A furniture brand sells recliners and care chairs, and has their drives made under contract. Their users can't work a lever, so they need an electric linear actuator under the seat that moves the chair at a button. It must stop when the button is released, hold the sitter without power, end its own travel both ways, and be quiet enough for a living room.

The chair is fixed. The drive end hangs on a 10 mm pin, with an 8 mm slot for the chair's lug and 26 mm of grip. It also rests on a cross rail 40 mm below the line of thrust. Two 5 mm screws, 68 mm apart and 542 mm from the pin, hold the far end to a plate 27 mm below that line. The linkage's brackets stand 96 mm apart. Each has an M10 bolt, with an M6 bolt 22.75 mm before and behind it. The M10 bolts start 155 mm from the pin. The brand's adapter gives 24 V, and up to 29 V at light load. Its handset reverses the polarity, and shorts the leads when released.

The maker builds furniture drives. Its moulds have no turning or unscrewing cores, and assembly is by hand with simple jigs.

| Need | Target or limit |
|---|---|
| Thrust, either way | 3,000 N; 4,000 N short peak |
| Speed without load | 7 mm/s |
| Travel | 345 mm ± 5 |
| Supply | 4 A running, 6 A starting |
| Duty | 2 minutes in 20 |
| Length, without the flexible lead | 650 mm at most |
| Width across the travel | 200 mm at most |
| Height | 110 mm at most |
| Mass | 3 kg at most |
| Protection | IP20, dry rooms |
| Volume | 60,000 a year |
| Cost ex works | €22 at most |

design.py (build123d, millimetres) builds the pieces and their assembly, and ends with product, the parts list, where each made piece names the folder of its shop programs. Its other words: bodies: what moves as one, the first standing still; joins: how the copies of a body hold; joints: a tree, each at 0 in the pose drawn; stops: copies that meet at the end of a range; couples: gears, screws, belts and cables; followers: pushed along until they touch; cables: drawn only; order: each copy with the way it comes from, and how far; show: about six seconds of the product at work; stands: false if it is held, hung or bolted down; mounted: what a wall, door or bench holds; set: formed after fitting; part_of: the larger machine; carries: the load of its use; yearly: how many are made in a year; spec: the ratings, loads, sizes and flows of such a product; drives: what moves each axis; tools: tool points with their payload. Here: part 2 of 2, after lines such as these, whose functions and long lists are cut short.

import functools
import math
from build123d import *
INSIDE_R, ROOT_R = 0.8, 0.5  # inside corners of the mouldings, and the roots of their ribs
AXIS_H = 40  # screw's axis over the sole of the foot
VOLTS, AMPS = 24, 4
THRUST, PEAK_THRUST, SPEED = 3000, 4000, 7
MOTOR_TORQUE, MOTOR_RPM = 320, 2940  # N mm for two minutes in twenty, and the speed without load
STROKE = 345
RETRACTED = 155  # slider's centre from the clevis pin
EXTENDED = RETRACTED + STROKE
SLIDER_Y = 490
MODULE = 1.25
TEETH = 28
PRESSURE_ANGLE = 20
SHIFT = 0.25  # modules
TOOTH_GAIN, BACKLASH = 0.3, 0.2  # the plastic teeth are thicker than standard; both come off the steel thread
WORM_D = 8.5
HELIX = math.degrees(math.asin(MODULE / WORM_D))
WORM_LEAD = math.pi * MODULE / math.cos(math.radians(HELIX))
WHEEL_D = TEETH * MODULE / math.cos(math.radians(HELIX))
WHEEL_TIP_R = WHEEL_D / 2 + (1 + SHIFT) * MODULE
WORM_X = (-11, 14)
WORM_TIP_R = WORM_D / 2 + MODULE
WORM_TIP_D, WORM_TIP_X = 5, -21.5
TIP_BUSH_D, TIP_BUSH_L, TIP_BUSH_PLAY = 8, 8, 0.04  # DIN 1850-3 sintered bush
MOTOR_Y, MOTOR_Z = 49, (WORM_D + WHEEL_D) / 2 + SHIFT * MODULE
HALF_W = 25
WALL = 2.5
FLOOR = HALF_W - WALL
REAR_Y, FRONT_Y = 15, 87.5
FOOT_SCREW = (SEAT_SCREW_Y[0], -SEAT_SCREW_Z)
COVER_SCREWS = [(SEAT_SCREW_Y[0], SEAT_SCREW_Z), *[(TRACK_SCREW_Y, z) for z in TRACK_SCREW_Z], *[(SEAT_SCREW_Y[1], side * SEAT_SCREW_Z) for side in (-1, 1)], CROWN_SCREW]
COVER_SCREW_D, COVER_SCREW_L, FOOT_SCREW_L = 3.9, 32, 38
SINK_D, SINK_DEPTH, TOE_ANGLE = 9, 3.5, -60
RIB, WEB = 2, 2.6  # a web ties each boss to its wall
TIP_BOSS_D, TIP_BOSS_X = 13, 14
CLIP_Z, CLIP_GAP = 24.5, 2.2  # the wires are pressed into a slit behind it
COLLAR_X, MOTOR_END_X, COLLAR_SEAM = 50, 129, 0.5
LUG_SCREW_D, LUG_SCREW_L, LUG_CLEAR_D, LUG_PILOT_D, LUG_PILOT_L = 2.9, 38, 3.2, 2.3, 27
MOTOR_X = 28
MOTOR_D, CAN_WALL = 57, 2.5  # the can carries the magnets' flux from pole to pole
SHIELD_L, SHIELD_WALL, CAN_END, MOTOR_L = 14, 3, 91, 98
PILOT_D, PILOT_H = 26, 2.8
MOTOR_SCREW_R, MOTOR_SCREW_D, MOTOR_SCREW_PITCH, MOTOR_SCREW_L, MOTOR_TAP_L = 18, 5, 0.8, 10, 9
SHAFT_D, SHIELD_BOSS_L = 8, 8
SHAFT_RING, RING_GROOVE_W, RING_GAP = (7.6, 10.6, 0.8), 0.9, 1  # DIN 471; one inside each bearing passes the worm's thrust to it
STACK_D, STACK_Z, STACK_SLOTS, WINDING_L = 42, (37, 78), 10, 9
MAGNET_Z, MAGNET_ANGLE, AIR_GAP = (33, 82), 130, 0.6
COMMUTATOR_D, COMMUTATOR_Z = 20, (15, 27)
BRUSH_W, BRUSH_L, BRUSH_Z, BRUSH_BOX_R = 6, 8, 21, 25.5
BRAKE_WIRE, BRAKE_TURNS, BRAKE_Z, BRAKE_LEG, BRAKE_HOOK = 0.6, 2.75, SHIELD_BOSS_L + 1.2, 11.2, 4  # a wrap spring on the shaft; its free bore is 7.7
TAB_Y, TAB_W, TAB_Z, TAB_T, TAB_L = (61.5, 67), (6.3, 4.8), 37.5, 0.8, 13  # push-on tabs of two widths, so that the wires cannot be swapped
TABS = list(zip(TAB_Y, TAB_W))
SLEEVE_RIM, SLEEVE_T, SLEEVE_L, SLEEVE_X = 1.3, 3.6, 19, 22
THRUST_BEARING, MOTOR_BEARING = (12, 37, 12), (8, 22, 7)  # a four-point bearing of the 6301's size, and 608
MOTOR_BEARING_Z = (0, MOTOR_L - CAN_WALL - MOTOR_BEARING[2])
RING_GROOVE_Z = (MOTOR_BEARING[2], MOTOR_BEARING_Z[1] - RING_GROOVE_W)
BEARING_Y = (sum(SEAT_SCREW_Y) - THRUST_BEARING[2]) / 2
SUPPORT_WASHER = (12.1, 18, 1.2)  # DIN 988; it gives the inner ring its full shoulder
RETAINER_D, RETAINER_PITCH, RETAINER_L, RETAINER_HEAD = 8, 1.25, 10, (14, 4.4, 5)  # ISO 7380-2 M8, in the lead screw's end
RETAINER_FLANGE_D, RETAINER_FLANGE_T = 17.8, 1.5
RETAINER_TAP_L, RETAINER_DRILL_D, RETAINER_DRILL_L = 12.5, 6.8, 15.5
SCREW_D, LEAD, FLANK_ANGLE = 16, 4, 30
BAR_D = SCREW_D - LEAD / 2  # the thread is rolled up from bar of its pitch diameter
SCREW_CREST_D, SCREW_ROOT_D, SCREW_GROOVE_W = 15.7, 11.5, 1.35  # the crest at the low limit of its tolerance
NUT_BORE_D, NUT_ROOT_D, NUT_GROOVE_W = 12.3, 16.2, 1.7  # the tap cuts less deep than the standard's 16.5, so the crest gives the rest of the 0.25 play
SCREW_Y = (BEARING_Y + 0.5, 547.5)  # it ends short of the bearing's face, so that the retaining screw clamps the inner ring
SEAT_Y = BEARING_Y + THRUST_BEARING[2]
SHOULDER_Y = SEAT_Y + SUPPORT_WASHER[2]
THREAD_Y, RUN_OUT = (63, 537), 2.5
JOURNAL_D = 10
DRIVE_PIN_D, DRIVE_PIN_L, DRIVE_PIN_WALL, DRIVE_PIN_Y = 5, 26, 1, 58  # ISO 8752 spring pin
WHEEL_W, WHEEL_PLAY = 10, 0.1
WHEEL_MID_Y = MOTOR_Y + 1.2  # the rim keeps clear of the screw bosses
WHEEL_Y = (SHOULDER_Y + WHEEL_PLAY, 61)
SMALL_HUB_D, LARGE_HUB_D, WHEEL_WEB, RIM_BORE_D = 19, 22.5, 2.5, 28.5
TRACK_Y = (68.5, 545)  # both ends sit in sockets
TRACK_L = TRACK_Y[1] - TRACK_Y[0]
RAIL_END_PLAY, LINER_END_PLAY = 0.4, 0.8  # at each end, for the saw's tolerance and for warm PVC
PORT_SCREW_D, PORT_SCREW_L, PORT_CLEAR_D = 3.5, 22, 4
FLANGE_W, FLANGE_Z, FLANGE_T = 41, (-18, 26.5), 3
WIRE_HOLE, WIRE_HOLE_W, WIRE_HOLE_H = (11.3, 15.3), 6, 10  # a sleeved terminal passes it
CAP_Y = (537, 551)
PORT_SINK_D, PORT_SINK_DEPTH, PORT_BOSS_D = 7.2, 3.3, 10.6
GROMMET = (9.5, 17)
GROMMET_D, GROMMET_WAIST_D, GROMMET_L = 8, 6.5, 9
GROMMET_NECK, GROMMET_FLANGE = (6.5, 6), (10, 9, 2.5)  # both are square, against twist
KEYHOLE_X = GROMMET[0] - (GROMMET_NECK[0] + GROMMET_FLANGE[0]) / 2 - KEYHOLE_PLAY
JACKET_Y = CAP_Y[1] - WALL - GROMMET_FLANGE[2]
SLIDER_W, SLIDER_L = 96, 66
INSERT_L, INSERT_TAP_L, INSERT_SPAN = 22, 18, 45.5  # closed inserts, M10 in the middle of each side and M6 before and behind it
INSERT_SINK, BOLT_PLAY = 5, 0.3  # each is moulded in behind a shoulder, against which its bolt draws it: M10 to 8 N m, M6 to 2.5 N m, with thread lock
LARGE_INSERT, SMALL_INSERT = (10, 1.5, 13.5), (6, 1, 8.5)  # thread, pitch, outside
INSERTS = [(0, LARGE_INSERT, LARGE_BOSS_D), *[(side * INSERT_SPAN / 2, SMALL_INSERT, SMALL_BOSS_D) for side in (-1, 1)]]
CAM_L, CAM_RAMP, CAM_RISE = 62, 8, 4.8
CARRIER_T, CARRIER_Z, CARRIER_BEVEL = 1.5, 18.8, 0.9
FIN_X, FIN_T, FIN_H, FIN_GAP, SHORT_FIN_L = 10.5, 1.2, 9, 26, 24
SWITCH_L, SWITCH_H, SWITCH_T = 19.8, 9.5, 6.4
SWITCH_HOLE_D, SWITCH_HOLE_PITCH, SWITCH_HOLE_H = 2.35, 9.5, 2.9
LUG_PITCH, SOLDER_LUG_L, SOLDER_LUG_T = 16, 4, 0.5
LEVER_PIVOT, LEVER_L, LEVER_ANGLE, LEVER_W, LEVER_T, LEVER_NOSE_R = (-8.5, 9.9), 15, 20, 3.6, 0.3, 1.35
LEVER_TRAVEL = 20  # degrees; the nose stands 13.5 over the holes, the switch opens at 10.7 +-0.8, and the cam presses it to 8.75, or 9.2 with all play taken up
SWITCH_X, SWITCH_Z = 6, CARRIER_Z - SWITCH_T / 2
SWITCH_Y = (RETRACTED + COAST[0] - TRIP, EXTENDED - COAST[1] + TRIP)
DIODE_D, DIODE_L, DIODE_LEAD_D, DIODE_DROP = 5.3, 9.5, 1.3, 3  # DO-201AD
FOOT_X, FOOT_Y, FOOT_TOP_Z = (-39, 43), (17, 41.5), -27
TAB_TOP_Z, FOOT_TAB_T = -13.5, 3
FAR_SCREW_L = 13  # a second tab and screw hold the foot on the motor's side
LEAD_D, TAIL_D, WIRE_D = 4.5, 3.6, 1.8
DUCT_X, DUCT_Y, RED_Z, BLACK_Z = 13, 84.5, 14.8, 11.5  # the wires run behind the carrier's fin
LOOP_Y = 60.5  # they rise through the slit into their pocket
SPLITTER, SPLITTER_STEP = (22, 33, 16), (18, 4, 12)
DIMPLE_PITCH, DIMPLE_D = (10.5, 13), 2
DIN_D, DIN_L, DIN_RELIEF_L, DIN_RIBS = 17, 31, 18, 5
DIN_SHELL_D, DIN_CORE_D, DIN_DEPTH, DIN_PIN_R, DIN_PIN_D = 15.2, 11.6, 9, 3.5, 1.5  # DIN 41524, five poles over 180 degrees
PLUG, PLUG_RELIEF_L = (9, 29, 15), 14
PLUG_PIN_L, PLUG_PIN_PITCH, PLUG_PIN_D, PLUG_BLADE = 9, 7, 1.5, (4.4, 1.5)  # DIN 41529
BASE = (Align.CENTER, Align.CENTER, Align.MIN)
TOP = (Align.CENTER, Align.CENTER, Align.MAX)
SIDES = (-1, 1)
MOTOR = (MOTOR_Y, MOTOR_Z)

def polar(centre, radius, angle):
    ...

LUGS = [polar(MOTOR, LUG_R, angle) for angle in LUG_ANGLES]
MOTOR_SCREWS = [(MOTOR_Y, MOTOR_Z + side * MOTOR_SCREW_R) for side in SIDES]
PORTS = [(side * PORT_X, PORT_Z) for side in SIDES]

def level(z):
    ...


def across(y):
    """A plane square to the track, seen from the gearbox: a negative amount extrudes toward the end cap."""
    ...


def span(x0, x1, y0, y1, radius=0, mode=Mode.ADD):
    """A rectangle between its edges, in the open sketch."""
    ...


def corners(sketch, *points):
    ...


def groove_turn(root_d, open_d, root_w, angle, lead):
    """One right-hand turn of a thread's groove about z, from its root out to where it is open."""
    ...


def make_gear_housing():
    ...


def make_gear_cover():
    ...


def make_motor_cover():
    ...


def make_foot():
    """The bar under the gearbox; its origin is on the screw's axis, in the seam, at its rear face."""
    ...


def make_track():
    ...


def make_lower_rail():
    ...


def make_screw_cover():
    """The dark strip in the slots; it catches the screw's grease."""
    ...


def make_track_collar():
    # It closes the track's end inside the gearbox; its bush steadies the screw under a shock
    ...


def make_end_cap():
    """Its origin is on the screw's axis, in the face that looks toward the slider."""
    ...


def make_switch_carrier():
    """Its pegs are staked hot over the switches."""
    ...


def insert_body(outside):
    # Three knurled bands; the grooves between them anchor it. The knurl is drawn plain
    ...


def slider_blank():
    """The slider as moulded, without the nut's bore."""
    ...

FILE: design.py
def make_slider():
    # The nut's Tr16x4 thread is tapped after moulding, since no core unscrews here
    groove = groove_turn(NUT_ROOT_D, NUT_BORE_D - 0.6, NUT_GROOVE_W, FLANK_ANGLE, LEAD)
    first = (THREAD_Y[0] - SLIDER_Y + SLIDER_L / 2) % LEAD - SLIDER_L / 2 - 2 * LEAD
    with BuildPart() as slider:
        add(slider_blank())
        with Locations(across(0)):
            Cylinder(NUT_BORE_D / 2, SLIDER_L, mode=Mode.SUBTRACT)
        with Locations(*[Location((0, first + LEAD * turn, 0), (-90, 0, 0)) for turn in range(SLIDER_L // LEAD + 3)]):
            add(groove, mode=Mode.SUBTRACT)
    return slider.part


# ---- Screw, built along z from the clevis pin's place, and wheel, along z about the middle of its teeth

def screw_outline():
    """Radius and place of each corner of the screw, from the bearing's journal over the wheel's seat and the thread to the far journal."""
    journal, bar, crest, root, tip = THRUST_BEARING[0] / 2, BAR_D / 2, SCREW_CREST_D / 2, SCREW_ROOT_D / 2 - 0.25, JOURNAL_D / 2
    return [(journal - 0.5, SCREW_Y[0]), (journal, SCREW_Y[0] + 0.5), (journal, SHOULDER_Y), (bar - 0.1, SHOULDER_Y), (bar, SHOULDER_Y + 0.3),
            (bar, THREAD_Y[0]), (crest, THREAD_Y[0] + RUN_OUT),
            (crest, THREAD_Y[1] - RUN_OUT), (root, THREAD_Y[1]), (tip, THREAD_Y[1]), (tip, SCREW_Y[1] - 0.7), (tip - 0.7, SCREW_Y[1])]


def make_lead_screw():
    """Bright bar with a rolled thread; only its ends are machined."""
    groove = groove_turn(SCREW_ROOT_D, SCREW_D + 0.6, SCREW_GROOVE_W, FLANK_ANGLE, LEAD)
    turns = math.ceil((THREAD_Y[1] - THREAD_Y[0]) / LEAD) + 1
    with BuildPart() as screw:
        with BuildSketch(Plane.XZ):
            Polygon((0, SCREW_Y[0]), *screw_outline(), (0, SCREW_Y[1]), align=None)
        revolve(axis=Axis.Z)
        with BuildSketch(Plane.XZ):  # tapped hole for the retaining screw
            tap, drill, end = RETAINER_D / 2, RETAINER_DRILL_D / 2, SCREW_Y[0]
            Polygon((0, end), (tap + 0.3, end), (tap, end + 0.3), (tap, end + RETAINER_TAP_L), (drill, end + RETAINER_TAP_L), (drill, end + RETAINER_DRILL_L),
                    (0, end + RETAINER_DRILL_L + drill * math.tan(math.radians(31))), align=None)
        revolve(axis=Axis.Z, mode=Mode.SUBTRACT)
        with Locations(Location((0, 0, DRIVE_PIN_Y), (0, 90, 0))):  # a cross pin drives the wheel
            Cylinder(DRIVE_PIN_D / 2, SCREW_D, mode=Mode.SUBTRACT)
        with Locations(*[(0, 0, THREAD_Y[0] + LEAD * (turn + 0.5)) for turn in range(turns)]):
            add(groove, mode=Mode.SUBTRACT)
    return screw.part


def wheel_teeth():
    """The wheel's involute outline in its middle plane."""
    pitch_r = WHEEL_D / 2
    angle = math.atan(math.tan(math.radians(PRESSURE_ANGLE)) / math.cos(math.radians(HELIX)))
    base_r, root_r, tip_r = pitch_r * math.cos(angle), WHEEL_TIP_R - 2.25 * MODULE, WHEEL_TIP_R
    gain = 2 * SHIFT * MODULE * math.tan(angle) + TOOTH_GAIN

    def half_tooth(r):
        roll = math.acos(min(base_r / r, 1))
        return math.degrees(math.pi / (2 * TEETH) + gain / WHEEL_D + math.tan(angle) - angle - math.tan(roll) + roll)

    radii = (root_r + 0.35 * MODULE, tip_r - MODULE, tip_r)  # the root is round below the flanks
    with BuildSketch() as outline:
        with BuildLine():
            for tooth in range(TEETH):
                middle = 360 * tooth / TEETH - 90  # one tooth points at the worm
                rising, falling = ([polar((0, 0), r, middle + side * half_tooth(r)) for r in radii] for side in SIDES)
                ThreePointArc(*rising)
                ThreePointArc(rising[-1], polar((0, 0), tip_r, middle), falling[-1])
                ThreePointArc(*falling[::-1])
                ThreePointArc(falling[0], polar((0, 0), root_r, middle + 180 / TEETH), polar((0, 0), radii[0], middle + 360 / TEETH - half_tooth(radii[0])))
        make_face()
    return outline.sketch


@functools.cache
def wheel_blank():
    """The wheel's body, about the middle plane of its teeth. The small hub looks toward the bearing; the large one has a slot for the cross pin."""
    z0, z1 = (y - WHEEL_MID_Y for y in WHEEL_Y)
    face, web, tip = WHEEL_W / 2, WHEEL_WEB / 2, WHEEL_TIP_R
    small, large, rim = SMALL_HUB_D / 2, LARGE_HUB_D / 2, RIM_BORE_D / 2
    with BuildPart() as wheel:
        with BuildSketch(Plane.XZ) as section:
            Polygon((0, z0), (small - 0.5, z0), (small - 0.2, z0 + 0.5), (small, -web), (rim, -web), (rim + 0.1, -face), (tip, -face),
                    (tip, face), (rim + 0.1, face), (rim, web), (large, web), (large - 0.2, z1), (0, z1), align=None)
            fillet(corners(section, (small, -web), (rim, -web), (rim, web), (large, web)), ROOT_R)
        revolve(axis=Axis.Z)
        with BuildSketch(Plane.YZ.offset(-rim)):  # the slot's round floor lies against the pin
            with Locations((0, DRIVE_PIN_Y - WHEEL_MID_Y)):
                Circle(DRIVE_PIN_D / 2 + WHEEL_PLAY)
                Trapezoid(DRIVE_PIN_D + 2 * WHEEL_PLAY, DRIVE_PIN_D, 91, align=(Align.CENTER, Align.MIN))
        extrude(amount=RIM_BORE_D, mode=Mode.SUBTRACT)
    return wheel.part


def make_worm_wheel():
    # The slanted teeth are hobbed into the moulded blank, since no cavity turns here
    reach = WHEEL_W + 2
    twist = math.degrees(reach * math.tan(math.radians(HELIX)) / (WHEEL_D / 2))
    start = wheel_teeth().face().moved(Location((0, 0, -reach / 2), (0, 0, -twist / 2)))
    with BuildPart() as wheel:
        add(wheel_blank())
        Cylinder((BAR_D + WHEEL_PLAY) / 2, 2 * (WHEEL_Y[1] - WHEEL_Y[0]), mode=Mode.SUBTRACT)
        with BuildPart(mode=Mode.SUBTRACT):
            Cylinder(WHEEL_D, WHEEL_W + 1)
            add(Solid.extrude_linear_with_rotation(start, (0, 0, 0), (0, 0, reach), twist), mode=Mode.SUBTRACT)
    return wheel.part


# ---- The bought motor, along z from its mounting face

def make_motor_shield():
    bore, outside, width = MOTOR_BEARING
    with BuildPart() as shield:
        Cylinder(MOTOR_D / 2, SHIELD_L, align=BASE)
        with Locations((0, 0, SHIELD_WALL)):
            Cylinder(MOTOR_D / 2 - SHIELD_WALL, SHIELD_L, align=BASE, mode=Mode.SUBTRACT)
        with Locations((0, 0, -PILOT_H)):
            Cylinder(PILOT_D / 2, PILOT_H + SHIELD_BOSS_L, align=BASE)
            Cylinder(bore / 2 + 2.5, PILOT_H + width, align=BASE, mode=Mode.SUBTRACT)
        Cylinder(outside / 2, SHIELD_BOSS_L, align=BASE, mode=Mode.SUBTRACT)
        with GridLocations(0, 2 * MOTOR_SCREW_R, 1, 2):
            Cylinder(MOTOR_SCREW_D - 0.5, MOTOR_TAP_L + 2, align=BASE)
            Cylinder(MOTOR_SCREW_D / 2, MOTOR_TAP_L, align=BASE, mode=Mode.SUBTRACT)
        for y, tab_w in TABS:
            with Locations((y - MOTOR_Y, TAB_Z - MOTOR_Z)):
                Box(TAB_T + 2, tab_w + 1.2, SHIELD_WALL, align=BASE, mode=Mode.SUBTRACT)
        with Locations(((SHAFT_D + BRAKE_WIRE) / 2, BRAKE_LEG, SHIELD_BOSS_L)):  # the brake spring hooks in here
            Cylinder(BRAKE_WIRE / 2 + 0.02, BRAKE_HOOK, align=TOP, mode=Mode.SUBTRACT)
    return shield.part


def make_motor_can():
    r, pocket = MOTOR_D / 2, MOTOR_BEARING[1] / 2
    with BuildPart() as can:
        with BuildSketch(Plane.XZ) as section:
            Polygon((r, SHIELD_L), (r, CAN_END), (pocket + CAN_WALL, CAN_END), (pocket + CAN_WALL, MOTOR_L), (0, MOTOR_L), (0, MOTOR_L - CAN_WALL),
                    (pocket, MOTOR_L - CAN_WALL), (pocket, CAN_END - CAN_WALL), (r - CAN_WALL, CAN_END - CAN_WALL), (r - CAN_WALL, SHIELD_L), align=None)
            fillet(corners(section, (r, CAN_END)), 4)
            fillet(corners(section, (r - CAN_WALL, CAN_END - CAN_WALL)), 4 - CAN_WALL)
            fillet(corners(section, (pocket + CAN_WALL, MOTOR_L)), CAN_WALL)
        revolve(axis=Axis.Z)
        with Locations((0, 0, MOTOR_L - CAN_WALL)):  # the pocket's floor bears on the outer ring alone
            Cylinder(pocket - CAN_WALL, 0.5, align=BASE, mode=Mode.SUBTRACT)
    return can.part


def make_magnet():
    with BuildPart() as magnet:
        with BuildSketch(Plane.XZ):
            span(STACK_D / 2 + AIR_GAP, MOTOR_D / 2 - CAN_WALL, *MAGNET_Z)
        revolve(axis=Axis.Z, revolution_arc=MAGNET_ANGLE)
    return magnet.part


def make_brush_holder():
    """A ring with two brush boxes, and the sleeves that lead its tabs through the end shield."""
    # It also carries the cut-out, and at each brush a 4.7 uH 6 A choke and 4.7 nF to the can, which are not drawn
    with BuildPart() as holder:
        with Locations((0, 0, SHIELD_L)):
            Cylinder(MOTOR_D / 2 - CAN_WALL, 2.5, align=BASE)
            Cylinder(COMMUTATOR_D / 2 + 2.5, 2.5, align=BASE, mode=Mode.SUBTRACT)
        with Locations((0, 0, BRUSH_Z)), PolarLocations((COMMUTATOR_D / 2 + 2.5 + BRUSH_BOX_R) / 2, 2):
            Box(BRUSH_BOX_R - COMMUTATOR_D / 2 - 2.5, BRUSH_W + 3, BRUSH_W + 4)
            with Locations((-1, 0)):
                Box(BRUSH_BOX_R - COMMUTATOR_D / 2 - 2.5, BRUSH_W + 0.1, BRUSH_W + 0.1, mode=Mode.SUBTRACT)
        for y, width in TABS:
            with Locations((y - MOTOR_Y, TAB_Z - MOTOR_Z)):
                Box(TAB_T + 2, width + 1.2, SHIELD_WALL, align=BASE)
                Box(TAB_T + 1, width - 2, SHIELD_L, align=BASE)
    return holder.part


def make_brake_spring():
    """Wound left-handed from its hook: the shaft draws it tight when the load sinks, and opens it when the motor lifts."""
    radius, pitch = (SHAFT_D + BRAKE_WIRE) / 2, BRAKE_WIRE + 0.05
    knee = Vector(radius, BRAKE_LEG, -BRAKE_LEG * pitch / (2 * math.pi * radius))
    with BuildPart() as spring:
        with BuildLine() as path:
            FilletPolyline(knee - (0, 0, BRAKE_HOOK), knee, (radius, 0, 0), radius=1.2 * BRAKE_WIRE)
            Helix(pitch, BRAKE_TURNS * pitch, radius, lefthand=True)
        with BuildSketch(Plane(knee - (0, 0, BRAKE_HOOK))):
            Circle(BRAKE_WIRE / 2)
        sweep(path=path.wire())
    return spring.part


def make_motor_tab(width):
    with BuildPart() as tab:
        Box(TAB_T, width, TAB_L, align=TOP)
        chamfer(tab.edges().filter_by(Axis.X).group_by(Axis.Z)[0], 0.8)
    return tab.part


def make_brush():
    with BuildPart() as brush:
        with BuildSketch():
            span(COMMUTATOR_D / 2 - 1, COMMUTATOR_D / 2 + BRUSH_L, -BRUSH_W / 2, BRUSH_W / 2)
            Circle(COMMUTATOR_D / 2, mode=Mode.SUBTRACT)
        extrude(amount=BRUSH_W / 2, both=True)
    return brush.part


def make_brush_spring():
    with BuildPart() as spring:
        Cylinder(BRUSH_W / 2 - 0.5, BRUSH_BOX_R - 1 - COMMUTATOR_D / 2 - BRUSH_L, align=BASE)
        Cylinder(BRUSH_W / 2 - 0.9, BRUSH_BOX_R, align=BASE, mode=Mode.SUBTRACT)
    return spring.part


def make_worm_shaft():
    """The motor's shaft, with the single-start worm and its plain tip."""
    tip_d, root_d = 2 * WORM_TIP_R, WORM_D - 2.5 * MODULE
    z0, z1 = (x - MOTOR_X for x in WORM_X)
    end, nose = MOTOR_L - CAN_WALL - 0.5, WORM_TIP_X - MOTOR_X
    root_w = WORM_LEAD / 2 + TOOTH_GAIN + BACKLASH - 2.5 * MODULE * math.tan(math.radians(PRESSURE_ANGLE))
    groove = groove_turn(root_d, tip_d + 0.2, root_w, 2 * PRESSURE_ANGLE, WORM_LEAD)
    mesh = WORM_LEAD / 4 - (WHEEL_MID_Y - MOTOR_Y) * math.tan(math.radians(HELIX)) - MOTOR_X
    with BuildPart() as shaft:
        with BuildSketch(Plane.XZ):
            Polygon((0, nose), (WORM_TIP_D / 2 - 0.5, nose), (WORM_TIP_D / 2, nose + 0.5), (WORM_TIP_D / 2, z0 - 0.5), (tip_d / 2, z0 + 1), (tip_d / 2, z1),
                    (root_d / 2 - 0.1, z1 + 1.5), (root_d / 2 - 0.1, z1 + 6), (SHAFT_D / 2, z1 + 8), (SHAFT_D / 2, end), (0, end), align=None)
        revolve(axis=Axis.Z)
        with Locations(*[(0, 0, mesh + WORM_LEAD * turn) for turn in range(-4, 4)]):
            add(groove, mode=Mode.SUBTRACT)
        with Locations(*[(0, 0, z) for z in RING_GROOVE_Z]):
            add(make_ring(*SHAFT_RING[:2], RING_GROOVE_W), mode=Mode.SUBTRACT)
    return shaft.part


def make_shaft_ring():
    # It stands in the middle of its groove. Its eyes are left off
    with BuildPart() as ring:
        with Locations((0, 0, (RING_GROOVE_W - SHAFT_RING[2]) / 2)):
            add(make_ring(*SHAFT_RING))
        Box(SHAFT_D, RING_GAP, RING_GROOVE_W, align=(Align.MIN, Align.CENTER, Align.MIN), mode=Mode.SUBTRACT)
    return ring.part


def make_armature_stack():
    with BuildPart() as stack:
        with BuildSketch(level(STACK_Z[0])):
            Circle(STACK_D / 2)
            Circle(SHAFT_D / 2, mode=Mode.SUBTRACT)
            with PolarLocations(0, STACK_SLOTS):
                add(winding_slot(), mode=Mode.SUBTRACT)
            with PolarLocations(STACK_D / 2 - 1, STACK_SLOTS):
                Rectangle(4, 2, mode=Mode.SUBTRACT)
        extrude(amount=STACK_Z[1] - STACK_Z[0])
    return stack.part


def winding_slot():
    with BuildSketch() as slot:
        Polygon((9, -1.2), (STACK_D / 2 - 2.5, -4.2), (STACK_D / 2 - 2.5, 4.2), (9, 1.2), align=None)
    return slot.sketch


def make_armature_winding():
    with BuildPart() as winding:
        with BuildSketch(level(STACK_Z[0])):
            with PolarLocations(0, STACK_SLOTS):
                add(winding_slot())
        extrude(amount=STACK_Z[1] - STACK_Z[0])
        with BuildSketch(Plane.XZ) as heads:
            for z, side in zip(STACK_Z, SIDES):
                span(SHAFT_D / 2 + 1.5, STACK_D / 2 - 1.5, z, z + side * WINDING_L)
            fillet(corners(heads, (STACK_D / 2, STACK_Z[0] - WINDING_L), (STACK_D / 2, STACK_Z[1] + WINDING_L)), WINDING_L - 1)
        revolve(axis=Axis.Z)
    return winding.part


def make_commutator():
    with BuildPart() as commutator:
        with BuildSketch(level(COMMUTATOR_Z[0])):
            Circle(COMMUTATOR_D / 2)
            Circle(SHAFT_D / 2, mode=Mode.SUBTRACT)
            with PolarLocations(COMMUTATOR_D / 2, STACK_SLOTS):
                Rectangle(2, 0.5, mode=Mode.SUBTRACT)
        extrude(amount=COMMUTATOR_Z[1] - COMMUTATOR_Z[0])
        with Locations((0, 0, COMMUTATOR_Z[1])), PolarLocations(COMMUTATOR_D / 2 - 1.5, STACK_SLOTS, 180 / STACK_SLOTS):
            Box(1.2, 1.5, STACK_Z[0] - WINDING_L - COMMUTATOR_Z[1], align=BASE)
    return commutator.part


# ---- Standard and other bought parts

def make_ring(bore, outside, width):
    with BuildPart() as ring:
        Cylinder(outside / 2, width, align=BASE)
        Cylinder(bore / 2, width, align=BASE, mode=Mode.SUBTRACT)
    return ring.part


def make_inner_ring(bore, outside, width):
    return make_ring(bore, bore + 0.32 * (outside - bore), width)


def make_outer_ring(bore, outside, width):
    """With the balls and their cage, drawn plain."""
    with BuildPart() as ring:
        add(make_ring(outside - 0.32 * (outside - bore), outside, width))
        with Locations((0, 0, 0.3)):
            add(make_ring(bore + 0.32 * (outside - bore) + 0.1, outside - 1, width - 0.6))
    return ring.part


def make_motor_bearing():
    bore, outside, width = MOTOR_BEARING
    return make_ring(bore + 0.02, outside, width)


def make_retaining_screw():
    """Its flange bears on the bearing's inner ring and carries the pull."""
    head_d, head_h, key = RETAINER_HEAD
    with BuildPart() as screw:
        with BuildSketch(Plane.XZ):
            with BuildLine():
                Polyline((0.21 * head_d, head_h), (0, head_h), (0, -RETAINER_L), (RETAINER_D / 2 - 0.6, -RETAINER_L), (RETAINER_D / 2, 0.6 - RETAINER_L),
                         (RETAINER_D / 2, 0), (RETAINER_FLANGE_D / 2, 0), (RETAINER_FLANGE_D / 2, RETAINER_FLANGE_T), (head_d / 2, RETAINER_FLANGE_T))
                RadiusArc((head_d / 2, RETAINER_FLANGE_T), (0.21 * head_d, head_h), -0.6 * head_d)
            make_face()
        revolve(axis=Axis.Z)
        with BuildSketch(level(head_h)):
            RegularPolygon(key / 2, 6, major_radius=False)
        extrude(amount=-0.6 * head_h, mode=Mode.SUBTRACT)
    return screw.part


def make_pan_screw(d, length, tapping=True):
    head_d, head_h = 1.9 * d, (0.83 if tapping else 0.74) * d
    point, tip_d = (0.8 * d, 0.2 * d) if tapping else (0.12 * d, 0.76 * d)
    with BuildPart() as screw:
        with BuildSketch(Plane.XZ) as section:
            Polygon((0, -length), (tip_d / 2, -length), (d / 2, point - length), (d / 2, 0), (head_d / 2, 0), (head_d / 2, head_h), (0, head_h), align=None)
            fillet(corners(section, (head_d / 2, head_h)), 0.55 * head_h)
        revolve(axis=Axis.Z)
        for turn in (0, 90):
            with BuildSketch(Plane.XZ.rotated((0, 0, turn))):
                Polygon((-0.52 * d, head_h), (-0.15 * d, 0.3 * head_h), (0.15 * d, 0.3 * head_h), (0.52 * d, head_h), align=None)
            extrude(amount=0.11 * d, both=True, mode=Mode.SUBTRACT)
    return screw.part


def make_tip_bush():
    with BuildPart() as bush:
        add(make_ring(WORM_TIP_D + TIP_BUSH_PLAY, TIP_BUSH_D, TIP_BUSH_L))
        chamfer(bush.edges().filter_by(GeomType.CIRCLE), 0.3)
    return bush.part


def make_drive_pin():
    """A slotted spring pin, as it sits in its hole."""
    with BuildPart() as pin:
        Cylinder(DRIVE_PIN_D / 2 + 0.02, DRIVE_PIN_L)
        chamfer(pin.edges().filter_by(GeomType.CIRCLE), 0.4)
        Cylinder(DRIVE_PIN_D / 2 - DRIVE_PIN_WALL, DRIVE_PIN_L, mode=Mode.SUBTRACT)
        Box(DRIVE_PIN_D, 0.3, DRIVE_PIN_L, align=(Align.MIN, Align.CENTER, Align.CENTER), mode=Mode.SUBTRACT)
    return pin.part


def make_insert(thread, outside):
    with BuildPart() as insert:
        add(insert_body(outside))
        Cylinder(thread / 2, INSERT_TAP_L, align=TOP, mode=Mode.SUBTRACT)
    return insert.part


def make_limit_switch():
    """A subminiature switch with two forked solder lugs and its button pressed in; y is its height."""
    with BuildPart() as switch:
        with BuildSketch():
            span(-SWITCH_L / 2, SWITCH_L / 2, 0, SWITCH_H, 0.5)
            with Locations(LEVER_PIVOT):
                Circle(1)
                Circle(0.5, mode=Mode.SUBTRACT)
            with Locations((0, SWITCH_HOLE_H)), GridLocations(SWITCH_HOLE_PITCH, 0, 2, 1):
                Circle(SWITCH_HOLE_D / 2, mode=Mode.SUBTRACT)
        extrude(amount=SWITCH_T / 2, both=True)
        with Locations(LEVER_PIVOT):
            Box(3.2, 3, LEVER_W + 0.2, mode=Mode.SUBTRACT)
        with Locations((LEVER_PIVOT[0] + 6, SWITCH_H)):
            Box(2, 0.4, 3)
        with GridLocations(LUG_PITCH, 0, 2, 1):
            Box(SOLDER_LUG_T, SOLDER_LUG_L, 3, align=(Align.CENTER, Align.MAX, Align.CENTER))
        with BuildSketch(Plane.YZ):
            with Locations((-DIODE_DROP - 1, 0)):
                SlotCenterToCenter(2, DIODE_LEAD_D + 0.04)
        extrude(amount=SWITCH_L, both=True, mode=Mode.SUBTRACT)
    return switch.part


def make_switch_lever():
    with BuildPart() as lever:
        with BuildSketch():
            with Locations(Location(LEVER_PIVOT, LEVER_ANGLE)):
                with Locations((LEVER_L, 0)):
                    Circle(LEVER_NOSE_R)
                    Circle(LEVER_NOSE_R - LEVER_T, mode=Mode.SUBTRACT)
                span(0, 2 * LEVER_L, -LEVER_T / 2, -LEVER_L, mode=Mode.SUBTRACT)
                span(0, LEVER_L - LEVER_NOSE_R + LEVER_T, -LEVER_T / 2, LEVER_T / 2)
        extrude(amount=LEVER_W / 2, both=True)
        with Locations(LEVER_PIVOT):
            Cylinder(0.45, SWITCH_T)
    return lever.part


def make_diode():
    with BuildPart() as diode:
        Cylinder(DIODE_D / 2, DIODE_L)
        Cylinder(DIODE_LEAD_D / 2, LUG_PITCH + 2)
    return diode.part


def make_push_on_terminal(width):
    with BuildPart() as terminal:
        with BuildSketch():
            RectangleRounded(SLEEVE_T, width + 2 * SLEEVE_RIM, 1)
        extrude(amount=-SLEEVE_L / 2)
        Cylinder(SLEEVE_T / 2 - 0.1, SLEEVE_L, align=TOP)
        Box(TAB_T - 0.04, width, TAB_L - MOTOR_X + SLEEVE_X, align=TOP, mode=Mode.SUBTRACT)
    return terminal.part


def make_strain_relief():
    """Moulded on the lead's jacket. Its square neck sits in the end cap's slot, and its flange takes the pull."""
    waist, body = GROMMET_WAIST_D / 2, GROMMET_D / 2
    with BuildPart() as relief:
        with BuildSketch(Plane.XZ):
            Polygon((0, 0), (body, 0), (body, 2), (waist, 2), (waist, GROMMET_L - 3), (body - 0.3, GROMMET_L - 3), (body - 0.5, GROMMET_L), (0, GROMMET_L), align=None)
        revolve(axis=Axis.Z)
        with BuildSketch():
            RectangleRounded(*GROMMET_NECK, 1.2)
        extrude(amount=-WALL)
        with BuildSketch(level(-WALL)):
            RectangleRounded(*GROMMET_FLANGE[:2], 1.2)
        extrude(amount=-GROMMET_FLANGE[2])
        Cylinder(LEAD_D / 2, 2 * GROMMET_L, mode=Mode.SUBTRACT)
    return relief.part


def make_splitter():
    """The lead enters at +y, and its two tails leave by the step."""
    with BuildPart() as splitter:
        Box(*SPLITTER)
        fillet(splitter.edges(), 1.5)
        with BuildSketch(across(-SPLITTER[1] / 2)):
            RectangleRounded(SPLITTER_STEP[0], SPLITTER_STEP[2], 3)
        extrude(amount=SPLITTER_STEP[1])
        with Locations(*[(0, 0, side * SPLITTER[2] / 2) for side in SIDES]), GridLocations(*DIMPLE_PITCH, 2, 2):
            Cylinder(DIMPLE_D / 2, 2, mode=Mode.SUBTRACT)
    return splitter.part


def make_din_socket():
    """Its mouth is at y = 0 and its tail toward +y."""
    pitch = DIN_RELIEF_L / DIN_RIBS
    with BuildPart() as socket:
        with Locations(across(0)):
            Cylinder(DIN_D / 2, DIN_L, align=TOP)
        fillet(socket.edges().filter_by(GeomType.CIRCLE).sort_by(Axis.Y)[-1], 2.5)
        with Locations(across(DIN_L)):
            Cylinder(LEAD_D / 2 + 0.5, DIN_RELIEF_L, align=TOP)
            Cylinder(DIN_D / 3, pitch / 2, align=TOP)
        for rib in range(1, DIN_RIBS + 1):
            with Locations(across(DIN_L + rib * pitch)):
                Cylinder(DIN_D / 3 - 0.35 * rib, pitch / 2, align=BASE)
        with BuildSketch(across(0)):
            Circle(DIN_SHELL_D / 2)
            Circle(DIN_CORE_D / 2, mode=Mode.SUBTRACT)
            with PolarLocations(DIN_PIN_R, 5, 0, 180, endpoint=True):
                SlotOverall(DIN_PIN_D + 1, DIN_PIN_D)
            with Locations((0, -DIN_CORE_D / 2)):
                Rectangle(2.4, 3)
        extrude(amount=-DIN_DEPTH, mode=Mode.SUBTRACT)
        with Locations((0, 0.55 * DIN_L, DIN_D / 2)):
            Cylinder(2.2, 1.6, mode=Mode.SUBTRACT)
    return socket.part


def make_din_shell():
    with BuildPart() as shell:
        with BuildSketch(across(0)):
            Circle(DIN_SHELL_D / 2)
            Circle(DIN_SHELL_D / 2 - 0.8, mode=Mode.SUBTRACT)
        extrude(amount=-DIN_DEPTH)
    return shell.part


def make_supply_plug():
    with BuildPart() as plug:
        with BuildSketch(across(0)):
            RectangleRounded(PLUG[0], PLUG[2], 2)
        extrude(amount=-PLUG[1])
        fillet(plug.faces().sort_by(Axis.Y)[-1].edges(), 1.5)
        with Locations(across(PLUG[1])):
            Cone(TAIL_D / 2 + 0.3, TAIL_D / 2 + 1.2, PLUG_RELIEF_L, align=TOP)
        with Locations((0, PLUG[1] / 5, PLUG[2] / 2)):
            Cylinder(1.5, 1.2, mode=Mode.SUBTRACT)
    return plug.part


def make_round_pin():
    with BuildPart() as pin:
        with Locations(across(0)):
            Cylinder(PLUG_PIN_D / 2, PLUG_PIN_L, align=BASE)
        fillet(pin.edges().sort_by(Axis.Y)[0], 0.5)
    return pin.part


def make_flat_pin():
    with BuildPart() as pin:
        with BuildSketch(across(0)):
            Rectangle(*PLUG_BLADE)
        extrude(amount=PLUG_PIN_L)
        fillet(pin.edges().filter_by(Axis.Z).group_by(Axis.Y)[0], 1)
    return pin.part


# ---- Places

def at(x, y, z):
    """A point whose height counts from the screw's axis."""
    return [x, y, z + AXIS_H]


def on_track(y, x=0, z=0):
    return Location(at(x, y, z))


def along_track(y, x=0, z=0, way=1):
    return Location(at(x, y, z), (-90 * way, 0, 0))


def along_motor(x, y=0, z=0, way=1):
    return Location(Plane(at(x, y, z), x_dir=(0, 1, 0), z_dir=(way, 0, 0)))


def in_motor(z=0, turn=0):
    return along_motor(MOTOR_X + z, *MOTOR) * Rot(0, 0, turn)


SWITCHES = [Location(Plane(at(SWITCH_X, y, SWITCH_Z), x_dir=(0, side, 0), z_dir=(0, 0, side))) for y, side in zip(SWITCH_Y, SIDES)]
SPLITTER_AT = Location((-133.5, 402, 12.6), (0, 0, -20)) * Rot(9, -17, 0)
DIN_AT = Location((-189.5, 223, DIN_D / 2), (0, 0, -14)) * Rot(5, -17, 0)
PLUG_AT = Location((-168.6, 229, 8), (0, 0, -5)) * Rot(3, -35, 0)

if __name__ == "__main__":
    cover_screw, port_screw = make_pan_screw(COVER_SCREW_D, COVER_SCREW_L), make_pan_screw(PORT_SCREW_D, PORT_SCREW_L)
    lug_screw, motor_screw = make_pan_screw(LUG_SCREW_D, LUG_SCREW_L), make_pan_screw(MOTOR_SCREW_D, MOTOR_SCREW_L, tapping=False)
    large_insert, small_insert = (make_insert(thread, outside) for thread, _, outside in (LARGE_INSERT, SMALL_INSERT))
    magnet, brush, brush_spring, motor_bearing, shaft_ring = make_magnet(), make_brush(), make_brush_spring(), make_motor_bearing(), make_shaft_ring()
    limit_switch, switch_lever, diode = make_limit_switch(), make_switch_lever(), make_diode()
    assembly = Compound(children=[
        along_motor(0) * make_gear_housing(),  # Gear housing-1
        along_motor(0) * make_gear_cover(),  # Gear cover-1
        along_motor(-TIP_BOSS_X, *MOTOR, -1) * make_tip_bush(),  # Tip bush-1
        *[along_motor(SINK_DEPTH - HALF_W, y, z, -1) * cover_screw for y, z in COVER_SCREWS],  # Cover screw
        on_track(FOOT_Y[0]) * make_foot(),  # Foot-1
        along_motor(-HALF_W - FOOT_TAB_T, *FOOT_SCREW, -1) * make_pan_screw(COVER_SCREW_D, FOOT_SCREW_L),  # Foot screw-1
        along_motor(HALF_W + FOOT_TAB_T, *FOOT_SCREW) * make_pan_screw(COVER_SCREW_D, FAR_SCREW_L),  # Short foot screw-1
        along_motor(COLLAR_X, *MOTOR) * make_motor_cover(),  # Motor cover-1
        *[along_motor(FLOOR, y, z, -1) * lug_screw for y, z in LUGS],  # Motor cover screw
        in_motor() * make_motor_shield(),  # Motor end shield-1
        in_motor() * make_motor_can(),  # Motor can-1
        *[in_motor(turn=turn - MAGNET_ANGLE / 2) * magnet for turn in (0, 180)],  # Motor magnet
        in_motor() * make_brush_holder(),  # Brush holder-1
        *[in_motor(BRUSH_Z, turn) * brush for turn in (0, 180)],  # Motor brush
        *[in_motor(BRUSH_Z, turn) * Location((COMMUTATOR_D / 2 + BRUSH_L, 0, 0), (0, 90, 0)) * brush_spring for turn in (0, 180)],  # Brush spring
        along_motor(MOTOR_X, TAB_Y[0], TAB_Z) * make_motor_tab(TAB_W[0]),  # Wide motor tab-1
        along_motor(MOTOR_X, TAB_Y[1], TAB_Z) * make_motor_tab(TAB_W[1]),  # Motor tab-1
        in_motor(BRAKE_Z) * make_brake_spring(),  # Brake spring-1
        *[in_motor(z) * motor_bearing for z in MOTOR_BEARING_Z],  # Motor bearing
        in_motor() * make_worm_shaft(),  # Worm shaft-1
        *[in_motor(z) * shaft_ring for z in RING_GROOVE_Z],  # Shaft ring
        in_motor() * make_armature_stack(),  # Armature stack-1
        in_motor() * make_armature_winding(),  # Armature winding-1

        in_motor() * make_commutator(),  # Commutator-1
        *[along_motor(HALF_W, y, z, -1) * motor_screw for y, z in MOTOR_SCREWS],  # Motor screw
        along_motor(SLEEVE_X, TAB_Y[0], TAB_Z) * make_push_on_terminal(TAB_W[0]),  # Wide push-on terminal-1
        along_motor(SLEEVE_X, TAB_Y[1], TAB_Z) * make_push_on_terminal(TAB_W[1]),  # Push-on terminal-1
        along_track(0) * make_lead_screw(),  # Lead screw-1
        along_motor(0, DRIVE_PIN_Y) * make_drive_pin(),  # Drive pin-1
        along_track(WHEEL_MID_Y) * make_worm_wheel(),  # Worm wheel-1
        along_track(SEAT_Y) * make_ring(*SUPPORT_WASHER),  # Support washer-1
        along_track(BEARING_Y) * make_inner_ring(*THRUST_BEARING),  # Bearing inner ring-1
        along_track(BEARING_Y) * make_outer_ring(*THRUST_BEARING),  # Bearing outer ring-1
        along_track(BEARING_Y, way=-1) * make_retaining_screw(),  # Retaining screw-1
        on_track(TRACK_Y[0]) * make_track(),  # Track-1
        on_track(TRACK_Y[0] + RAIL_END_PLAY) * make_lower_rail(),  # Lower rail-1
        on_track(TRACK_Y[0] + LINER_END_PLAY) * make_screw_cover(),  # Screw cover-1
        on_track(TRACK_Y[0]) * make_track_collar(),  # Track collar-1
        on_track(CAP_Y[0]) * make_end_cap(),  # End cap-1
        *[along_track(TRACK_Y[0] - FLANGE_T, x, z, -1) * port_screw for x, z in PORTS],  # Track screw
        *[along_track(CAP_Y[1] - PORT_SINK_DEPTH, x, z) * port_screw for x, z in PORTS],  # Track screw
        on_track(SLIDER_Y) * make_slider(),  # Slider-1
        *[along_motor(side * (SLIDER_W / 2 - INSERT_SINK), SLIDER_Y, 0, side) * large_insert for side in SIDES],  # Insert M10
        *[along_motor(side * (SLIDER_W / 2 - INSERT_SINK), SLIDER_Y + y, 0, side) * small_insert for side in SIDES for y, *_ in INSERTS[1:]],  # Insert M6
        on_track(TRACK_Y[0], z=CARRIER_Z) * make_switch_carrier(),  # Switch carrier-1
        *[place * limit_switch for place in SWITCHES],  # Limit switch
        *[place * switch_lever for place in SWITCHES],  # Switch lever
        *[place * Location((0, -DIODE_DROP, 0), (0, 90, 0)) * diode for place in SWITCHES],  # Diode
        along_track(CAP_Y[1], *GROMMET) * make_strain_relief(),  # Strain relief-1
        SPLITTER_AT * make_splitter(),  # Splitter-1
        DIN_AT * make_din_socket(),  # Handset socket-1
        DIN_AT * make_din_shell(),  # Socket shell-1
        PLUG_AT * make_supply_plug(),  # Supply plug-1
        PLUG_AT * Pos(0, 0, PLUG_PIN_PITCH / 2) * make_round_pin(),  # Round pin-1
        PLUG_AT * Pos(0, 0, -PLUG_PIN_PITCH / 2) * make_flat_pin(),  # Flat pin-1
    ])

X, Y, Z, BACK, LEFT, DOWN = [1, 0, 0], [0, 1, 0], [0, 0, 1], [0, -1, 0], [-1, 0, 0], [0, 0, -1]
MOTOR_UNIT = f"brushed DC motor, {MOTOR_D} mm, 24 V 4.8 A 70 W, {MOTOR_RPM} rpm, with Y30H-2 magnets, worm shaft, wrap-spring brake, thermal cut-out, and suppression chokes and capacitors"
BEARING_UNIT = "four-point contact ball bearing with split inner ring, 35 degrees, 12 x 37 x 12, made to order for 8 kN of static thrust both ways"
SWITCH_UNIT = "subminiature limit switch with lever, normally closed, 10 A 30 V DC"
SOCKET_UNIT = "moulded 5-pin DIN 41524 cable socket for the handset, 24 V 6 A"
PLUG_UNIT = "moulded 2-pin DIN 41529 supply plug, 24 V 6 A"
ARMATURE = ["Worm shaft-1", "Shaft ring-1", "Shaft ring-2", "Armature stack-1", "Armature winding-1", "Commutator-1"]
PAIRED = ("Motor magnet", "Motor brush", "Brush spring", "Motor bearing")


def copies(name, count, first=1):
    return [f"{name}-{k}" for k in range(first, first + count)]


def made(folder, material, finish):
    return {"folder": folder, "material": material, "finish": finish}


def bought(name, material, finish, grams, **more):
    return {"bought": name, "material": material, "finish": finish, "grams": grams, **more}


def locking_screw(kind, d, pitch, length, grams):
    return bought(f"{kind} M{d}x{length} with a thread-locking patch", "steel", "zinc steel", grams,
                  threads=[{"male": True, "d": d, "pitch": pitch, "from": [0, 0, 0], "to": [0, 0, -length]}])


def knurled_insert(thread, pitch, outside, grams):
    return bought(f"closed knurled mould-in insert M{thread}x{INSERT_L}, {outside} across", "steel", "zinc steel", grams,
                  threads=[{"male": False, "d": thread, "pitch": pitch, "from": [0, 0, 0], "to": [0, 0, -INSERT_TAP_L]}])


def put(what, way, travel, **more):
    return {"put": what if isinstance(what, list) else [what], "from": way, "travel": travel, **more}


def cable(d, finish, *points):
    return {"d": d, "finish": finish, "through": [["frame", list(point), list(way)] for point, way in points]}


def on_plug(place, x, y, z, way):
    """A point on one of the lead's mouldings, and the cable's direction there."""
    point = (place * Pos(x, y, z)).position
    return point, (place * Pos(x, y + way, z)).position - point


def solder_lug(switch, side):
    return at(SWITCH_X + 1.2, SWITCH_Y[switch] + side * (LUG_PITCH + SOLDER_LUG_T) / 2, SWITCH_Z)


def to_motor(tab_y, z, slit_x, loop_x):
    """From the track collar up through the slit, and round in the pocket to a push-on terminal."""
    x, slit_z = WIRE_HOLE[0], CLIP_Z + RIB / 2
    return [(at(x, TRACK_Y[0] + 2, z), BACK), (at(x - 0.3, TRACK_Y[0] - FLANGE_T, z + 0.3), [-0.15, -1, 0.2]), (at(slit_x + 3.5, LOOP_Y, slit_z - 3), [-0.7, 0, 0.7]),
            (at(slit_x - 4, LOOP_Y, slit_z + 1.5), [-1, 0, 0.25]), (at(loop_x, (3 * LOOP_Y + tab_y) / 4, (slit_z + 1.5 + TAB_Z) / 2), [0, (tab_y - LOOP_Y) / 14, 1]),
            (at(loop_x + 6, tab_y, TAB_Z), X), (at(SLEEVE_X - SLEEVE_L, tab_y, TAB_Z), X)]


HARD_STOPS = [FRONT_Y + SLIDER_L / 2 - SLIDER_Y, CAP_Y[0] - SLIDER_L / 2 - SLIDER_Y]
SLIDER_INSERTS = [*copies("Insert M10", 2), *copies("Insert M6", 4)]

product = {
    "name": "Track actuator for recliners, 24 V 3000 N",
    "yearly": 60000,
    "part_of": "recliner chair",
    "stands": False,
    "mounted": ["Gear housing-1", "Gear cover-1"],  # they swing on the chair's pin, and the end cap's wings are screwed to the chair too
    "pieces": {
        "Gear housing": made("gear_housing", "PA6-GF30", "black plastic"),
        "Gear cover": made("gear_cover", "PA6-GF30", "black plastic"),
        "Motor cover": made("motor_cover", "PP", "black plastic"),
        "Foot": made("foot", "PA6-GF30", "black plastic"),
        "Track": made("track", "aluminium 6063-T6", "aluminium"),
        "Lower rail": made("lower_rail", "aluminium 6063-T6", "aluminium"),
        "Screw cover": made("screw_cover", "PVC", "black plastic"),
        "Track collar": made("track_collar", "PA6-GF30", "black plastic"),
        "End cap": made("end_cap", "PA6-GF30", "black plastic"),
        "Switch carrier": {**made("switch_carrier", "PBT-GF30", "black plastic"), "set": True},
        "Slider": made("slider", "acetal (POM)", "white plastic"),
        "Worm wheel": made("worm_wheel", "acetal (POM)", "white plastic"),
        "Lead screw": {**made("lead_screw", "steel C45", "blackened steel"),
                       "threads": [{"male": False, "d": RETAINER_D, "pitch": RETAINER_PITCH, "from": [0, 0, SCREW_Y[0]], "to": [0, 0, SCREW_Y[0] + RETAINER_TAP_L]}]},
        "Motor end shield": bought(MOTOR_UNIT, "zinc", "zinc", 90, threads=[
            {"male": False, "d": MOTOR_SCREW_D, "pitch": MOTOR_SCREW_PITCH, "from": [0, side * MOTOR_SCREW_R, 0], "to": [0, side * MOTOR_SCREW_R, MOTOR_TAP_L]} for side in SIDES]),
        "Motor can": bought(MOTOR_UNIT, "steel", "zinc steel", 301),
        "Motor magnet": bought(MOTOR_UNIT, "ferrite", "dark grey paint", 55),
        "Brush holder": bought(MOTOR_UNIT, "PBT-GF30", "#c9b98f plastic", 9),
        "Motor brush": bought(MOTOR_UNIT, "carbon", "dark grey paint", 1),
        "Brush spring": bought(MOTOR_UNIT, "spring steel", "steel", 0.1),
        "Brake spring": bought(MOTOR_UNIT, "spring steel", "steel", 0.2),
        "Wide motor tab": bought(MOTOR_UNIT, "brass", "brass", 0.55),
        "Motor tab": bought(MOTOR_UNIT, "brass", "brass", 0.4),
        "Motor bearing": bought(MOTOR_UNIT, "steel", "steel", 12),
        "Worm shaft": bought(MOTOR_UNIT, "hardened steel", "steel", 53),
        "Shaft ring": bought(MOTOR_UNIT, "spring steel", "blackened steel", 0.2),
        "Armature stack": bought(MOTOR_UNIT, "electrical steel", "steel", 233),
        "Armature winding": bought(MOTOR_UNIT, "copper", "copper", 92),
        "Commutator": bought(MOTOR_UNIT, "copper", "copper", 14),
        "Bearing inner ring": bought(BEARING_UNIT, "bearing steel", "steel", 17),
        "Bearing outer ring": bought(BEARING_UNIT, "bearing steel", "steel", 43),
        "Support washer": bought("hardened support washer DIN 988 12x18x1.2", "spring steel", "steel", 1.3),
        "Drive pin": bought(f"slotted spring pin ISO 8752 {DRIVE_PIN_D}x{DRIVE_PIN_L}", "spring steel", "blackened steel", 2.5),
        "Tip bush": bought(f"oil-filled sintered bronze bush {WORM_TIP_D}x{TIP_BUSH_D}x{TIP_BUSH_L}", "sintered bronze", "bronze", 1.6),
        "Retaining screw": locking_screw("flanged button head screw", RETAINER_D, RETAINER_PITCH, RETAINER_L, 8.8),
        "Cover screw": {"bought": f"TAPPING {COVER_SCREW_D}x{COVER_SCREW_L}", "finish": "zinc steel"},
        "Foot screw": {"bought": f"TAPPING {COVER_SCREW_D}x{FOOT_SCREW_L}", "finish": "brass"},
        "Short foot screw": {"bought": f"TAPPING {COVER_SCREW_D}x{FAR_SCREW_L}", "finish": "brass"},
        "Motor cover screw": {"bought": f"TAPPING {LUG_SCREW_D}x{LUG_SCREW_L}"},
        "Motor screw": locking_screw("pan head screw", MOTOR_SCREW_D, MOTOR_SCREW_PITCH, MOTOR_SCREW_L, 3.3),
        "Track screw": {"bought": f"TAPPING {PORT_SCREW_D}x{PORT_SCREW_L}"},
        "Insert M10": knurled_insert(*LARGE_INSERT, 14),
        "Insert M6": knurled_insert(*SMALL_INSERT, 6),
        "Limit switch": bought(SWITCH_UNIT, "PBT", "black plastic", 1.6),
        "Switch lever": bought(SWITCH_UNIT, "stainless steel", "steel", 0.2),
        "Diode": bought("silicon diode SF66G, 6 A 400 V, DO-201AD", "epoxy", "black plastic", 1.1),
        "Wide push-on terminal": bought("sleeved push-on terminal 6.3 x 0.8, 16 A", "brass", "brass", 1),
        "Push-on terminal": bought("sleeved push-on terminal 4.8 x 0.8, 10 A", "brass", "brass", 0.8),
        "Strain relief": bought("moulded strain relief grommet of the lead", "soft PVC rubber", "black rubber", 0.7),
        "Splitter": bought("moulded splitter of the lead", "PVC", "black plastic", 15),
        "Handset socket": bought(SOCKET_UNIT, "PVC", "black plastic", 11),
        "Socket shell": bought(SOCKET_UNIT, "steel", "nickel", 2),
        "Supply plug": bought(PLUG_UNIT, "PVC", "black plastic", 6),
        "Round pin": bought(PLUG_UNIT, "brass", "nickel", 0.13),
        "Flat pin": bought(PLUG_UNIT, "brass", "nickel", 0.5),
    },
    "bodies": {
        "frame": ["Gear housing-1"],
        "slider": ["Slider-1", *SLIDER_INSERTS],
        "screw": ["Lead screw-1", "Drive pin-1", "Worm wheel-1", "Support washer-1", "Bearing inner ring-1", "Retaining screw-1"],
        "armature": ARMATURE,
        "near lever": ["Switch lever-1"],
        "far lever": ["Switch lever-2"],
    },
    "joins": [
        *[["Slider-1", insert, "overmould"] for insert in SLIDER_INSERTS],
        *[["Switch carrier-1", f"Limit switch-{k}", "stake"] for k in (1, 2)],
        *[[f"Diode-{k}", f"Limit switch-{k}", "solder"] for k in (1, 2)],
        ["Wide push-on terminal-1", "Wide motor tab-1", "press"],  # the terminals grip by their spring and pull off by hand
        ["Push-on terminal-1", "Motor tab-1", "press"],
        ["Drive pin-1", "Lead screw-1", "press"],
        ["Tip bush-1", "Gear cover-1", "press"],
    ],
    "joints": [
        {"name": "stroke", "type": "slide", "on": "frame", "moves": "slider", "at": at(0, SLIDER_Y, 0), "axis": Y, "range": HARD_STOPS},
        {"name": "screw", "type": "hinge", "on": "frame", "moves": "screw", "at": at(0, SEAT_Y, 0), "axis": Y},
        {"name": "motor", "type": "hinge", "on": "frame", "moves": "armature", "at": at(MOTOR_X, *MOTOR), "axis": X},
        *[{"name": name, "type": "hinge", "on": "frame", "moves": name, "at": list((place * Pos(LEVER_PIVOT)).position), "axis": [0, 0, side], "range": [-LEVER_TRAVEL, 0]}
          for name, place, side in zip(("near lever", "far lever"), SWITCHES, SIDES)],
    ],
    # The limit switches end the working stroke. Beyond them the slider meets the gearbox or the end cap, with the whole nut still on the thread.
    "stops": [{"joint": "stroke", "at": end, "between": ["Slider-1", stop]} for end, stop in zip(HARD_STOPS, ("Gear housing-1", "End cap-1"))],
    "couples": [
        {"follows": "screw", "drive": "stroke", "ratio": -360 / LEAD, "between": ["Lead screw-1", "Slider-1"]},
        {"follows": "motor", "drive": "screw", "ratio": -TEETH, "between": ["Worm shaft-1", "Worm wheel-1"]},
    ],
    "followers": [{"joint": name, "between": [f"Switch lever-{k}", "Slider-1"], "toward": 1} for k, name in ((1, "near lever"), (2, "far lever"))],
    # Worm, wheel, screw and nut run in PTFE-filled silicone grease: friction 0.08 at most in motion, 0.12 from rest.
    # 3000 N then ask 3.7 N m of the screw and, with 63 % in the worm and the drag of bearings and brake, 230 N mm (3.6 A) of the motor; from rest 330 N mm (4.9 A).
    # The motor gives 75 N mm an ampere above 0.5 A; 6 A start the load up to a friction of 0.14. The speed is without load; loaded it is 5.5 mm/s.
    # The wrap spring on the motor's shaft needs no supply. It holds 33 N mm or more, against 18 N mm from 3000 N at a friction of 0.05, and drags 9 N mm in lifting.
    "drives": [{"joint": "stroke", "by": ["Motor can-1", "Worm shaft-1"], "rated": THRUST, "peak": PEAK_THRUST, "speed": SPEED, "brake": True}],
    "tools": [{"on": "Slider-1", "at": at(0, SLIDER_Y, 0), "payload_kg": THRUST / 10}],  # the load is a thrust along the track, not a hanging weight
    "carries": [{"on": SLIDER_INSERTS, "newtons": THRUST, "way": BACK}],  # the chair's linkage is screwed to both sides
    # Supply: one rail, 24 V DC 4 A, from the chair's adapter by the 2-pin plug, through the splitter to the handset's socket. The adapter limits the starting current to 6 A.
    # The handset is driver and stop button: it sends the rail back with either polarity, and shorts the motor when let go.
    # Motor: the lead's red core runs through the far and the near limit switch to the wide tab, its black core straight to the narrow one (0.75 mm2).
    # Limit switches: normally closed, each with a diode across it, the two facing opposite ways, so that the slider can leave either end.
    # The cores inside the lead, and their joints in the splitter, are not drawn
    "cables": [
        cable(LEAD_D, "black rubber", (at(GROMMET[0], JACKET_Y, GROMMET[1]), Y), (at(GROMMET[0], CAP_Y[1] + GROMMET_L, GROMMET[1]), Y),
              (at(3, 588, -2), [-0.5, 0.45, -0.75]), (at(-20, 592, -21), [-0.8, -0.35, -0.5]), (at(-49, 567, -32), [-0.65, -0.75, -0.15]),
              (at(-85, 515, -33), [-0.52, -0.85, 0]), on_plug(SPLITTER_AT, 0, SPLITTER[1] / 2, 0, -1)),
        cable(LEAD_D, "black rubber", on_plug(SPLITTER_AT, 0, -SPLITTER[1] / 2 - SPLITTER_STEP[1], 2.5, -1), (at(-160, 332, -31), [-0.3, -0.95, 0]),
              on_plug(DIN_AT, 0, DIN_L + DIN_RELIEF_L, 0, -1)),
        cable(TAIL_D, "black rubber", on_plug(SPLITTER_AT, -1, -SPLITTER[1] / 2 - SPLITTER_STEP[1], -2.5, -1), (at(-158, 335, -37.5), [-0.22, -0.97, 0]),
              on_plug(PLUG_AT, 0, PLUG[1] + PLUG_RELIEF_L, 0, -1)),
        cable(WIRE_D, "red plastic", (at(GROMMET[0] - 1, JACKET_Y, GROMMET[1]), BACK), (solder_lug(1, 1), BACK)),
        cable(WIRE_D, "red plastic", (solder_lug(1, -1), BACK), (at(DUCT_X, SWITCH_Y[1] - FIN_GAP + 1, RED_Z), BACK),
              (at(DUCT_X, SWITCH_Y[0] + FIN_GAP - 1, RED_Z), BACK), (solder_lug(0, 1), BACK)),
        cable(WIRE_D, "red plastic", (solder_lug(0, -1), BACK), (at(DUCT_X, SWITCH_Y[0] - FIN_GAP + 1, RED_Z), BACK), (at(DUCT_X, DUCT_Y, RED_Z), BACK),
              *to_motor(TAB_Y[0], WIRE_HOLE[1] + 1, 5, -8)),
        cable(WIRE_D, "black plastic", (at(GROMMET[0] + 1, JACKET_Y, GROMMET[1]), BACK), (at(DUCT_X, SWITCH_Y[1] + SWITCH_L / 2, BLACK_Z), BACK),
              (at(DUCT_X, DUCT_Y, BLACK_Z), BACK), *to_motor(TAB_Y[1], WIRE_HOLE[1] - 1.4, -1, -14)),
    ],
    "order": [
        {"group": "switch strip", "steps": [{"put": ["Switch carrier-1"]}, *[put([f"Limit switch-{k}", f"Switch lever-{k}"], DOWN, 15) for k in (1, 2)], put(copies("Diode", 2), X, 15)]},
        {"group": "slider", "steps": [{"put": SLIDER_INSERTS}, put("Slider-1", Z, 50)]},  # it is moulded round them
        {"group": "end cap", "steps": [{"put": ["End cap-1"]}, {"put": ["Strain relief-1"], "path": [[KEYHOLE_X - GROMMET[0], 0, 0], [0, 12, 0]]}]},
        {"group": "spindle", "steps": [  # built on the bench; a fork over the cross pin holds it while the retaining screw is drawn to 10 N m
            {"put": ["Lead screw-1"]},
            put("Drive pin-1", X, 30),
            put("Worm wheel-1", BACK, 45),
            put("Support washer-1", BACK, 20),
            put(["Bearing inner ring-1", "Bearing outer ring-1"], BACK, 25),
            put("Retaining screw-1", BACK, 20)]},
        {"group": "cover", "steps": [{"put": ["Gear cover-1"]}, put("Tip bush-1", X, 30)]},
        {"group": "track unit", "steps": [
            {"put": ["Track-1"]},
            put("@switch strip", Y, TRACK_L + 5),  # the lead is soldered on by now, so the end cap follows on its wires
            put("@end cap", Y, 20),
            put(copies("Track screw", 2, 3), Y, 30),
            put("@slider", BACK, TRACK_L, aside={"Switch lever-1": [CAM_RISE + 0.2, 0, 0]}),
            put("Lower rail-1", BACK, TRACK_L + 5),
            put("Screw cover-1", BACK, TRACK_L + 5),
            put("Track collar-1", BACK, 15),
            put(copies("Track screw", 2), BACK, 30),
            put("@spindle", BACK, TRACK_L + 12, lead=LEAD, at=at(0, SLIDER_Y, 0))]},  # its thread and the track are greased first
        {"put": ["Gear housing-1"]},
        put(["Motor end shield-1", "Motor can-1", "Brush holder-1", "Brake spring-1", "Wide motor tab-1", "Motor tab-1",
             *[copy for name in PAIRED for copy in copies(name, 2)], *ARMATURE], X, 80),
        put(copies("Motor screw", 2), LEFT, 45),
        put("Motor cover-1", X, 85),
        put(copies("Motor cover screw", 2), LEFT, 70),
        put("@track unit", LEFT, 105),
        put(["Wide push-on terminal-1", "Push-on terminal-1"], LEFT, 35),
        put("@cover", LEFT, 35),
        put(copies("Cover screw", len(COVER_SCREWS)), LEFT, 40),
        put("Foot-1", BACK, 60),
        put("Foot screw-1", LEFT, 45),
        put("Short foot screw-1", X, 20),
        put("Splitter-1", Z, 30),  # splitter, socket and plug are moulded on the lead and come with it
        put(["Handset socket-1", "Socket shell-1"], Z, 30),
        put(["Supply plug-1", "Round pin-1", "Flat pin-1"], Z, 30),
    ],
    "show": [{"move": {"stroke": RETRACTED - SLIDER_Y}, "seconds": 2.8, "steady": True}, {"move": {"stroke": EXTENDED - SLIDER_Y}, "seconds": 2.9, "steady": True},
             {"move": {"stroke": 0}, "seconds": 0.3}],
    "spec": {"grams": 2250, "volts": VOLTS, "watts": VOLTS * AMPS, "ip": 20,
             "work": [{"drive": "motor", "by": "motor", "out": "stroke", "travel": STROKE, "newtons": THRUST, "rated": MOTOR_TORQUE}],
             "mates": [["Insert M10-1", "M10"], ["Insert M6-1", "M6"]]},
}
